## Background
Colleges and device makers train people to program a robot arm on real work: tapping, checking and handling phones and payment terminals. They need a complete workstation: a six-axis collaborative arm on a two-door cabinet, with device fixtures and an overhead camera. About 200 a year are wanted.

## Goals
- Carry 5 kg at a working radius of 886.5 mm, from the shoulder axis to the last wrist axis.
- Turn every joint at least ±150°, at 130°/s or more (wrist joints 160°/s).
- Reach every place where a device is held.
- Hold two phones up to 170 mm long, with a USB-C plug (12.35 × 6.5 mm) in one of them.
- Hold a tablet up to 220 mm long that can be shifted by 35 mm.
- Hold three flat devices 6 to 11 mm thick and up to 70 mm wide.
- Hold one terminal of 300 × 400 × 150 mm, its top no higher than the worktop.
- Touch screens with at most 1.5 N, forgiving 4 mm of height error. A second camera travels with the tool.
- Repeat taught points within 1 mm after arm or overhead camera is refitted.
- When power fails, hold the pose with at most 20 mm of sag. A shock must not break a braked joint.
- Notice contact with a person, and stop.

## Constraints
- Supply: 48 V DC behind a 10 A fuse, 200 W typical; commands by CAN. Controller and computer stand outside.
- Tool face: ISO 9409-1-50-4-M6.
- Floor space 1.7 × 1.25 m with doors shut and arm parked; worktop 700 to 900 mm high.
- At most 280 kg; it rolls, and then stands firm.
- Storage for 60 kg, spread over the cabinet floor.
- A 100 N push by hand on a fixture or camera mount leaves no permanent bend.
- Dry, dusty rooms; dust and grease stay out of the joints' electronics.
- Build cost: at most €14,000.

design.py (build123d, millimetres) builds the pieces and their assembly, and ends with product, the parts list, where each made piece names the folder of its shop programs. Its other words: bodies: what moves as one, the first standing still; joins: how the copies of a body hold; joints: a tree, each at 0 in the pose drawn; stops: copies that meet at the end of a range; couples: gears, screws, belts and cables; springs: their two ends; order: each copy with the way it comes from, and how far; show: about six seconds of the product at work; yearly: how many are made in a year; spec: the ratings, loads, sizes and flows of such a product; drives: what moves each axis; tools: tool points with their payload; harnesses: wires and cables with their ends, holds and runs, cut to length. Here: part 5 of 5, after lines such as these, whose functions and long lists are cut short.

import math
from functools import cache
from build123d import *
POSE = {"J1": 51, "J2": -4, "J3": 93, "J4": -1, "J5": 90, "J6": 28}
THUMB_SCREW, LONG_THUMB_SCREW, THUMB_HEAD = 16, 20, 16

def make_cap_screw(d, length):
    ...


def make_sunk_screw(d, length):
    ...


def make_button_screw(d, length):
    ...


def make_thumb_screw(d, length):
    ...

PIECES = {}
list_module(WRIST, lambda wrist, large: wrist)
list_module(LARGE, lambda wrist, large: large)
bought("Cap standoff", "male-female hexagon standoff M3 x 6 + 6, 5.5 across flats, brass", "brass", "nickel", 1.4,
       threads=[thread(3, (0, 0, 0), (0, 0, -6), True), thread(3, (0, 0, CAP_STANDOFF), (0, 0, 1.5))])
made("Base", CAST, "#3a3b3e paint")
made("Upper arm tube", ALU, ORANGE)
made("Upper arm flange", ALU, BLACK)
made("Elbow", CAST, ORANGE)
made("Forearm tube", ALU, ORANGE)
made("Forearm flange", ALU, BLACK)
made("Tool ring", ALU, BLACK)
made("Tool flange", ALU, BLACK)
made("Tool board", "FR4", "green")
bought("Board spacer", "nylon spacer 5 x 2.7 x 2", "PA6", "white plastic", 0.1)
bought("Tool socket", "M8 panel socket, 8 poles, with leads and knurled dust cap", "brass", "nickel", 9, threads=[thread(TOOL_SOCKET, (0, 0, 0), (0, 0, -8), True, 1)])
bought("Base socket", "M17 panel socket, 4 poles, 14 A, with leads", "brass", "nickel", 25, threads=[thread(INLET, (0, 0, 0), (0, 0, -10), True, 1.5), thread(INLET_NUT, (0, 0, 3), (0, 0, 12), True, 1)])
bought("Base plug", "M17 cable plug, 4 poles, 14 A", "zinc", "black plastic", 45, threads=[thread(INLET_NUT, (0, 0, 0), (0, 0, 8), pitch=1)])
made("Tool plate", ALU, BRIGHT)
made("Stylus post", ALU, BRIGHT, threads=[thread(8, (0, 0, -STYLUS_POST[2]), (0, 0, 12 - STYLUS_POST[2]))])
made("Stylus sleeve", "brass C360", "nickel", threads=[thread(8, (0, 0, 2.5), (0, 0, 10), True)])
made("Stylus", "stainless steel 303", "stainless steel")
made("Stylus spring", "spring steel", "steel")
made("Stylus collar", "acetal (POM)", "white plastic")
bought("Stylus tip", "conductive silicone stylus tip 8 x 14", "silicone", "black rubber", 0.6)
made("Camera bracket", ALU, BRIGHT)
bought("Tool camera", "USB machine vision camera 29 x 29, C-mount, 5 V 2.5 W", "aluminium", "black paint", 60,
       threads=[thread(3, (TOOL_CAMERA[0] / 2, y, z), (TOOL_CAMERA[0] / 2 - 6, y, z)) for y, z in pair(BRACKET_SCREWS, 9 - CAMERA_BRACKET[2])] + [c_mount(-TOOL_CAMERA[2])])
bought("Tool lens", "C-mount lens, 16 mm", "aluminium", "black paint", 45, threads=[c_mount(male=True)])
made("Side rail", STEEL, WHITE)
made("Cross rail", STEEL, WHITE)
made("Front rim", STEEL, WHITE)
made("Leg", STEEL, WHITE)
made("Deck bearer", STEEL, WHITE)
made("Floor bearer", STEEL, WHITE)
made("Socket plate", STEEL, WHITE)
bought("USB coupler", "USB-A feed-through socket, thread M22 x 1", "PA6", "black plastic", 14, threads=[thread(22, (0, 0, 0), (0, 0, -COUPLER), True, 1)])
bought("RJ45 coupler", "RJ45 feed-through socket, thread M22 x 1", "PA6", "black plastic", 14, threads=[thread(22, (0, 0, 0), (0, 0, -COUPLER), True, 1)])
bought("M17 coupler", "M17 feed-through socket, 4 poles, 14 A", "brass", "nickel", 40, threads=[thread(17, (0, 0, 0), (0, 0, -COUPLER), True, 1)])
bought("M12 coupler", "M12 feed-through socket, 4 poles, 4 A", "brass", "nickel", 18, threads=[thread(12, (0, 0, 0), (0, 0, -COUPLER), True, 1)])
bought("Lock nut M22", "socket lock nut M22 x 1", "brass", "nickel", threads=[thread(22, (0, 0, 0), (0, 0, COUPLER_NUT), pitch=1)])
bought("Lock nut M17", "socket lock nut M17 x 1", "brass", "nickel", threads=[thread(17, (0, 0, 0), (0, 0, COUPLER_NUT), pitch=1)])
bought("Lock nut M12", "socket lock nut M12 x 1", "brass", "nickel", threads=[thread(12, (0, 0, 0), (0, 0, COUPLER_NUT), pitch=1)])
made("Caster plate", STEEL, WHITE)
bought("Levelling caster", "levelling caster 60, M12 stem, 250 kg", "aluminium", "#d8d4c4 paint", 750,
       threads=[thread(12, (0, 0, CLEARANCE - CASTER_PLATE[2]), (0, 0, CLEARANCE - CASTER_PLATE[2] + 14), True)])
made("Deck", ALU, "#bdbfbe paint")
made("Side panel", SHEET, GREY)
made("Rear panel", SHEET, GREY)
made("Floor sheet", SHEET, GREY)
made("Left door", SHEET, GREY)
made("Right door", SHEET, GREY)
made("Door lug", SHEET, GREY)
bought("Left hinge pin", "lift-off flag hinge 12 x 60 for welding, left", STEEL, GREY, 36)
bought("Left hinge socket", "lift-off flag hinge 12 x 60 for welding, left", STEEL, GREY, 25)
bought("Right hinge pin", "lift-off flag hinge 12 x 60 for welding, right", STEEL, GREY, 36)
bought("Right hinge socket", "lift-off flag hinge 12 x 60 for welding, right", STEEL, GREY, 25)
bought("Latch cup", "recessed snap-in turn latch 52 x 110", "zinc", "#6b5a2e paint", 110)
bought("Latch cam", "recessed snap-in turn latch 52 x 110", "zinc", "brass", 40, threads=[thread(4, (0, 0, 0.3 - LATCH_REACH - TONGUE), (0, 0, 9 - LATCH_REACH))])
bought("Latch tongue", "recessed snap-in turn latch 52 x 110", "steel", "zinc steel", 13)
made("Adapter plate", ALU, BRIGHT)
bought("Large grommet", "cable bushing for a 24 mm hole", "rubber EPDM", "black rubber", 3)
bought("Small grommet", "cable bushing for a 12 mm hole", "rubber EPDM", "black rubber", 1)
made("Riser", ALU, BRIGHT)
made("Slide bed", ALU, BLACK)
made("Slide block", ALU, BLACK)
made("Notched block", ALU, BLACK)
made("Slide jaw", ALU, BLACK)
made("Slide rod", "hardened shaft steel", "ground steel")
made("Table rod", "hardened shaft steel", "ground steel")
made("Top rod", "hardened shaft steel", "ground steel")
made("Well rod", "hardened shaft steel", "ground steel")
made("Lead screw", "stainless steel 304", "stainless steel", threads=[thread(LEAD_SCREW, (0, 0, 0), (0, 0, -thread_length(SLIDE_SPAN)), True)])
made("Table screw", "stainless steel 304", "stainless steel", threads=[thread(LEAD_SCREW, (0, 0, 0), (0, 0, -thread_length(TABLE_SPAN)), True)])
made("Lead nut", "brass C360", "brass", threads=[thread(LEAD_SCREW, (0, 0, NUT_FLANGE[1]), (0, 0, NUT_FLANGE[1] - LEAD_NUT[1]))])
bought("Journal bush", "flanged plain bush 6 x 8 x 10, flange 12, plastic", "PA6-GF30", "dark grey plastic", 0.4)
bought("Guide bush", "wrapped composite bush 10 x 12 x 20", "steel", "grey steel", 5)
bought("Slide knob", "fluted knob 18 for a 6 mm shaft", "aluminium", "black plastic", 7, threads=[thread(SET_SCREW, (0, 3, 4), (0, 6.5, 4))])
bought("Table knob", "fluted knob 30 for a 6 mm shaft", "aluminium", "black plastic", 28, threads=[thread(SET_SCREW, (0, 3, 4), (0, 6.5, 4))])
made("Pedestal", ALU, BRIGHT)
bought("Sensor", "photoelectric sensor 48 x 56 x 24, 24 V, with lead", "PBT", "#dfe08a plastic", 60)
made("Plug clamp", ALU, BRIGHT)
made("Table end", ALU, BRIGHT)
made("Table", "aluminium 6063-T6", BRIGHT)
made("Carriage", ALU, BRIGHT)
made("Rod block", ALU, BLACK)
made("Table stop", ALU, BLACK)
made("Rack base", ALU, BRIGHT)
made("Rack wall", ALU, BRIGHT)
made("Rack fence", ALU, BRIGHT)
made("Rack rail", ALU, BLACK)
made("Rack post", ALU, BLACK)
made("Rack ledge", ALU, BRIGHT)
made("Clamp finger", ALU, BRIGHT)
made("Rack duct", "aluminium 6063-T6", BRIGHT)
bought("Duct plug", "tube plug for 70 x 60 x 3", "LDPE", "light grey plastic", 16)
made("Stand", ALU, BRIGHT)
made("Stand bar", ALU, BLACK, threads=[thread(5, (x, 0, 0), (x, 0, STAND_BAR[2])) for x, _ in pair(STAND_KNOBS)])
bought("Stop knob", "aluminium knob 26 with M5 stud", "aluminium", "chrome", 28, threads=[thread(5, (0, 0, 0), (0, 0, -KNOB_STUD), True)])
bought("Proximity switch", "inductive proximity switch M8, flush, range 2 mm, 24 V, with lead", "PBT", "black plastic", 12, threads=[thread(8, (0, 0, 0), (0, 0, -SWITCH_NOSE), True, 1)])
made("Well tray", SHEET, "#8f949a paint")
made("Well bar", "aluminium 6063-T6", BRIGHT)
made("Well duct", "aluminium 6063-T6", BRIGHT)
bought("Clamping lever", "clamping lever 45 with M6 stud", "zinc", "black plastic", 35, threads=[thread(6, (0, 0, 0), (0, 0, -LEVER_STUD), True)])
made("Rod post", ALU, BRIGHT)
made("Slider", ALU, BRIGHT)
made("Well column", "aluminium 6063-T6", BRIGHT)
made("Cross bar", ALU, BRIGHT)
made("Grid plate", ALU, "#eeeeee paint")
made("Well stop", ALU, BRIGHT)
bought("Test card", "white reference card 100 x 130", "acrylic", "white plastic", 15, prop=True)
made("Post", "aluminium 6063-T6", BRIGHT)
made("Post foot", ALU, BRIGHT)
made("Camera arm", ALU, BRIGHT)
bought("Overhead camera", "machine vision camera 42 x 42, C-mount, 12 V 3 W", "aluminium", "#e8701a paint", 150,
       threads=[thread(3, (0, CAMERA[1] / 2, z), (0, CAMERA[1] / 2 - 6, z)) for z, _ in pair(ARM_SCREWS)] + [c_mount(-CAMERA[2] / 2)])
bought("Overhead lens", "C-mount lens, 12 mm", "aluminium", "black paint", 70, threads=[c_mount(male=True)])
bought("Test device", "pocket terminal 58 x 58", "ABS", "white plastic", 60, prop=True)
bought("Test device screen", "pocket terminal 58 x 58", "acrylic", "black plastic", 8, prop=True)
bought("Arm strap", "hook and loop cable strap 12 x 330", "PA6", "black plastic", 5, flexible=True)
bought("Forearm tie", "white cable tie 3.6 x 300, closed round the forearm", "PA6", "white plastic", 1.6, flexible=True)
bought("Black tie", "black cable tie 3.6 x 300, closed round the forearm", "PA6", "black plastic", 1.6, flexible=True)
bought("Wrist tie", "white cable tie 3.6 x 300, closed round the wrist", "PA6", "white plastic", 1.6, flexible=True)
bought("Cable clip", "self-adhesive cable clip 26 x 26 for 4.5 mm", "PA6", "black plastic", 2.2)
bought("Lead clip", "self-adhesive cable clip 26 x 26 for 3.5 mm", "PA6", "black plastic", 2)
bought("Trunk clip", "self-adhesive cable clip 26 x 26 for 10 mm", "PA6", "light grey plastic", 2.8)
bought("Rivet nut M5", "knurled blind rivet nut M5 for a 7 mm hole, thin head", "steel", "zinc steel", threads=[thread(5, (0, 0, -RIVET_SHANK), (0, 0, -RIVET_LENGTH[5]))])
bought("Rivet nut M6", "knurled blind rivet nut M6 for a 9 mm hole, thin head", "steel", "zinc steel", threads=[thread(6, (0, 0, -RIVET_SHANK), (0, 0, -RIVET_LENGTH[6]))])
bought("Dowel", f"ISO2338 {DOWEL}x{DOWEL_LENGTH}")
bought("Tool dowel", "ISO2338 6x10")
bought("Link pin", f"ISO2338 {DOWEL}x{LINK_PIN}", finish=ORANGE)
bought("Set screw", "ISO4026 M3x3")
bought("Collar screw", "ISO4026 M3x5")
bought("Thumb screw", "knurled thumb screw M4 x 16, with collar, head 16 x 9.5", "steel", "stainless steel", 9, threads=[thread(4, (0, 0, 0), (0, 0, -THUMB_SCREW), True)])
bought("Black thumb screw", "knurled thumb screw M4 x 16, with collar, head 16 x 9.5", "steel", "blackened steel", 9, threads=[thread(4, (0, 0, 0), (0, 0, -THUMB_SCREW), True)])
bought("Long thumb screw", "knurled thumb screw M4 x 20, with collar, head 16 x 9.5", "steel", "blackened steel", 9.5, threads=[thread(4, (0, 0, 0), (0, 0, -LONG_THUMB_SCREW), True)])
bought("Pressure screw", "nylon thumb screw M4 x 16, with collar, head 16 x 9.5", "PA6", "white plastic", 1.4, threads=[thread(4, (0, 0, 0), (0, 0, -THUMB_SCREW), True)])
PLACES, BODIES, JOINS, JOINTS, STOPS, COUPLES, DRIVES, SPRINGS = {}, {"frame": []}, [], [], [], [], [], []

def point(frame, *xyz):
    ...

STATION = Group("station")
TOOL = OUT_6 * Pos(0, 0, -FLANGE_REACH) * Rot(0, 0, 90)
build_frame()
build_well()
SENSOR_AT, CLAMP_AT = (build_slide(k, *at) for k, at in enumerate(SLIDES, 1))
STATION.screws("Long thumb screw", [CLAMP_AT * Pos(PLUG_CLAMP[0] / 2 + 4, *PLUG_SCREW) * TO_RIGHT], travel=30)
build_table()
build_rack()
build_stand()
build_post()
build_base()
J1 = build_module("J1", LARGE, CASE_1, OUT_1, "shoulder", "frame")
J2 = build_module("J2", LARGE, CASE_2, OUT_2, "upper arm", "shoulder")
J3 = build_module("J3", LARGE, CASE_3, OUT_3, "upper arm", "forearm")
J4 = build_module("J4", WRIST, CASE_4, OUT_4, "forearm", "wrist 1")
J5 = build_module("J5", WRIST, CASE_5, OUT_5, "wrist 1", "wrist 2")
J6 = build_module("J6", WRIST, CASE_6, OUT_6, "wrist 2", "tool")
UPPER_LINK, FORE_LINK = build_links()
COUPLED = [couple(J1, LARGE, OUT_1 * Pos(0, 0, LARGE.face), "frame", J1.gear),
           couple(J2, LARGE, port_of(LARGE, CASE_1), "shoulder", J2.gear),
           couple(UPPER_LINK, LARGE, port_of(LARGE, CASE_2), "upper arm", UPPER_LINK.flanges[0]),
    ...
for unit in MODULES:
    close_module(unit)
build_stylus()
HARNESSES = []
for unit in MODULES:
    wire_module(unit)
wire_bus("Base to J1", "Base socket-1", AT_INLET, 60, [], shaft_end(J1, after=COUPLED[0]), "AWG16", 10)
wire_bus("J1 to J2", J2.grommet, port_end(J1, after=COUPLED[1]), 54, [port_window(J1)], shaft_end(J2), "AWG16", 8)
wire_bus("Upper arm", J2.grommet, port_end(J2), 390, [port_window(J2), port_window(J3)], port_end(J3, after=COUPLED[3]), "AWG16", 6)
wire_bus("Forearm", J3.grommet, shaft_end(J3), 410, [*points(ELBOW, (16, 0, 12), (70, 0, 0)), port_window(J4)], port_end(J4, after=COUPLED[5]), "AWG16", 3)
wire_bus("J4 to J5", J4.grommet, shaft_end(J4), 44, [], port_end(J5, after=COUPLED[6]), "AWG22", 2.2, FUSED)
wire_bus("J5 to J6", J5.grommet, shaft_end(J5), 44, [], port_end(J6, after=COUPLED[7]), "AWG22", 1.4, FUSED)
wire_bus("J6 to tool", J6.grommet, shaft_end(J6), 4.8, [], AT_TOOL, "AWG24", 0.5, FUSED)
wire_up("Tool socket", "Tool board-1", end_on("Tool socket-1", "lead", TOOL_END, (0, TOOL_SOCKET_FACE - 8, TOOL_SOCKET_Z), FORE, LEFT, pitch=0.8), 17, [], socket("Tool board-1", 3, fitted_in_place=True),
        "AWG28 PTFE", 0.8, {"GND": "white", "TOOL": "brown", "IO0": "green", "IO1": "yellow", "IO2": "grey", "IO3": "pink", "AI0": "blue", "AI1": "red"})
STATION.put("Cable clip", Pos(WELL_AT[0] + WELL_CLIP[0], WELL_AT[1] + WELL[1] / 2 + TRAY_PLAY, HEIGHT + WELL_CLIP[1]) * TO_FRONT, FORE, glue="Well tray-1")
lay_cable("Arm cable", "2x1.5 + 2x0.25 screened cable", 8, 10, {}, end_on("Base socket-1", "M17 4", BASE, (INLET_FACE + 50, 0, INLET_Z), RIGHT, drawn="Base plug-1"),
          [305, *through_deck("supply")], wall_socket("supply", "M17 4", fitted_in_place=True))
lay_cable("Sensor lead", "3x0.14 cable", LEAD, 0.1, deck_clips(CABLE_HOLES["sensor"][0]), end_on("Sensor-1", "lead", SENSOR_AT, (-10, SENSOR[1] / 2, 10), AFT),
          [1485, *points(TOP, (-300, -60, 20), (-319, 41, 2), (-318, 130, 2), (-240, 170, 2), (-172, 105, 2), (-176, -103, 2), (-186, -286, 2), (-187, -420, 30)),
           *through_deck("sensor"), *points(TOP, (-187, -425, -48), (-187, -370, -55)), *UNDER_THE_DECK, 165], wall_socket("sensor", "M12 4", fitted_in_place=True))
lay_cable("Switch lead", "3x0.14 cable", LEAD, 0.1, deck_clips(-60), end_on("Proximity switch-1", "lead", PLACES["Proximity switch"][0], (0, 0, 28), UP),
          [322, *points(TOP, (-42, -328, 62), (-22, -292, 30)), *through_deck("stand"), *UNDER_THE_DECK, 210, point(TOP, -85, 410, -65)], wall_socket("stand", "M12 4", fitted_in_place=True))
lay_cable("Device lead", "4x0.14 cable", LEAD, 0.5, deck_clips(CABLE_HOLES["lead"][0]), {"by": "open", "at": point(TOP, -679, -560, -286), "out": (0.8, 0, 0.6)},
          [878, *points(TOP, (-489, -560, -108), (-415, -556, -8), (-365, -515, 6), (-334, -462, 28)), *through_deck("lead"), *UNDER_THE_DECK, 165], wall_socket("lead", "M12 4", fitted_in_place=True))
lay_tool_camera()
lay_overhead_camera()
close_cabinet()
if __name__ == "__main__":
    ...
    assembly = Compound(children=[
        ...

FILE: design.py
        *[at * make_thumb_screw(4, THUMB_SCREW) for at in PLACES["Thumb screw"]],  # Thumb screw
        *[at * make_thumb_screw(4, THUMB_SCREW) for at in PLACES["Black thumb screw"]],  # Black thumb screw
        *[at * make_thumb_screw(4, LONG_THUMB_SCREW) for at in PLACES["Long thumb screw"]],  # Long thumb screw
        *[at * make_thumb_screw(4, THUMB_SCREW) for at in PLACES["Pressure screw"]],  # Pressure screw
        *[at * make_button_screw(5, 12) for at in PLACES["Button screw M5x12"]],  # Button screw M5x12
        *[at * make_sunk_screw(6, 25) for at in PLACES["Sunk screw M6x25"]],  # Sunk screw M6x25
        *[at * make_button_screw(5, 10) for at in PLACES["Button screw M5x10"]],  # Button screw M5x10
        *[at * make_button_screw(5, 16) for at in PLACES["Button screw M5x16"]],  # Button screw M5x16
        *[at * make_button_screw(5, 25) for at in PLACES["Button screw M5x25"]],  # Button screw M5x25
        *[at * make_cap_screw(5, 20) for at in PLACES["Cap screw M5x20"]],  # Cap screw M5x20
        *[at * make_cap_screw(5, 25) for at in PLACES["Cap screw M5x25"]],  # Cap screw M5x25
        *[at * make_cap_screw(5, 70) for at in PLACES["Cap screw M5x70"]],  # Cap screw M5x70
        *[at * make_cap_screw(5, 40) for at in PLACES["Cap screw M5x40"]],  # Cap screw M5x40
        *[at * make_cap_screw(4, 25) for at in PLACES["Cap screw M4x25"]],  # Cap screw M4x25
        *[at * make_cap_screw(4, 40) for at in PLACES["Cap screw M4x40"]],  # Cap screw M4x40
        *[at * make_sunk_screw(5, 16) for at in PLACES["Sunk screw M5x16"]],  # Sunk screw M5x16
        *[at * make_sunk_screw(5, 30) for at in PLACES["Sunk screw M5x30"]],  # Sunk screw M5x30
        PLACES["Cap screw M6x80"][0] * make_cap_screw(6, 80),  # Cap screw M6x80-1
        *[at * make_cap_screw(3, 14) for at in PLACES["Cap screw M3x14"]],  # Cap screw M3x14
        *[at * make_cap_screw(6, 20) for at in PLACES["Cap screw M6x20"]],  # Cap screw M6x20
        *[at * make_cap_screw(8, 25) for at in PLACES["Cap screw M8x25"]],  # Cap screw M8x25
        *[at * make_cap_screw(2, 6) for at in PLACES["Cap screw M2x6"]],  # Cap screw M2x6
        *[at * make_cap_screw(2, 12) for at in PLACES["Cap screw M2x12"]],  # Cap screw M2x12
        *[at * make_cap_screw(2.5, 8) for at in PLACES["Cap screw M2.5x8"]],  # Cap screw M2.5x8
        *[at * make_sunk_screw(2.5, 10) for at in PLACES["Sunk screw M2.5x10"]],  # Sunk screw M2.5x10
        *[at * make_cap_screw(3, 5) for at in PLACES["Cap screw M3x5"]],  # Cap screw M3x5
        *[at * make_cap_screw(4, 20) for at in PLACES["Cap screw M4x20"]],  # Cap screw M4x20
        *[at * make_cap_screw(6, 12) for at in PLACES["Cap screw M6x12"]],  # Cap screw M6x12
        *[at * make_button_screw(4, 8) for at in PLACES["Button screw M4x8"]],  # Button screw M4x8
    ])

OVER_CARD, ON_CARD = {"J1": 21.6, "J2": 19.5, "J3": -2.3, "J4": 17.2, "J6": -180}, {"J2": 47.1, "J3": 13.3, "J4": 60.4, "stylus": 0}
PRESSING = {"J2": 47.4, "J4": 60.7, "stylus": 2.3}
OVER_TABLE, ON_TABLE = {"J1": -82.4, "J2": 22.8, "J3": -6.7, "J4": 24, "J5": 12.9, "J6": -90}, {"J1": -84.5, "J2": 29.5, "J3": 0.5, "J4": 38.5, "J5": 12.5}
SHOW = ((OVER_CARD, 1.5), (ON_CARD, 0.6), (PRESSING, 0.1), (ON_CARD, 0.1), (OVER_CARD, 0.6), (OVER_TABLE, 1.3), (ON_TABLE, 0.4), (OVER_TABLE, 0.4), (dict.fromkeys(POSE, 0), 1.2))

product = {
    "name": "Six-axis collaborative arm workstation",
    "yearly": 200,
    "pieces": PIECES,
    "bodies": BODIES,
    "joins": JOINS,
    "joints": JOINTS,
    "stops": STOPS,
    "couples": COUPLES,
    "springs": SPRINGS,
    "drives": DRIVES,
    "tools": [{"on": "Tool flange-1", "at": point(TOOL, 0, 0, 0), "payload_kg": 5}],
    "harnesses": HARNESSES,
    "order": STATION.steps,
    "show": [{"move": pose, "seconds": seconds} for pose, seconds in SHOW],
    "spec": {"grams": 224000, "volts": 48, "watts": 200, "mates": [["Tool flange-1", "PCD 50"]]},
}
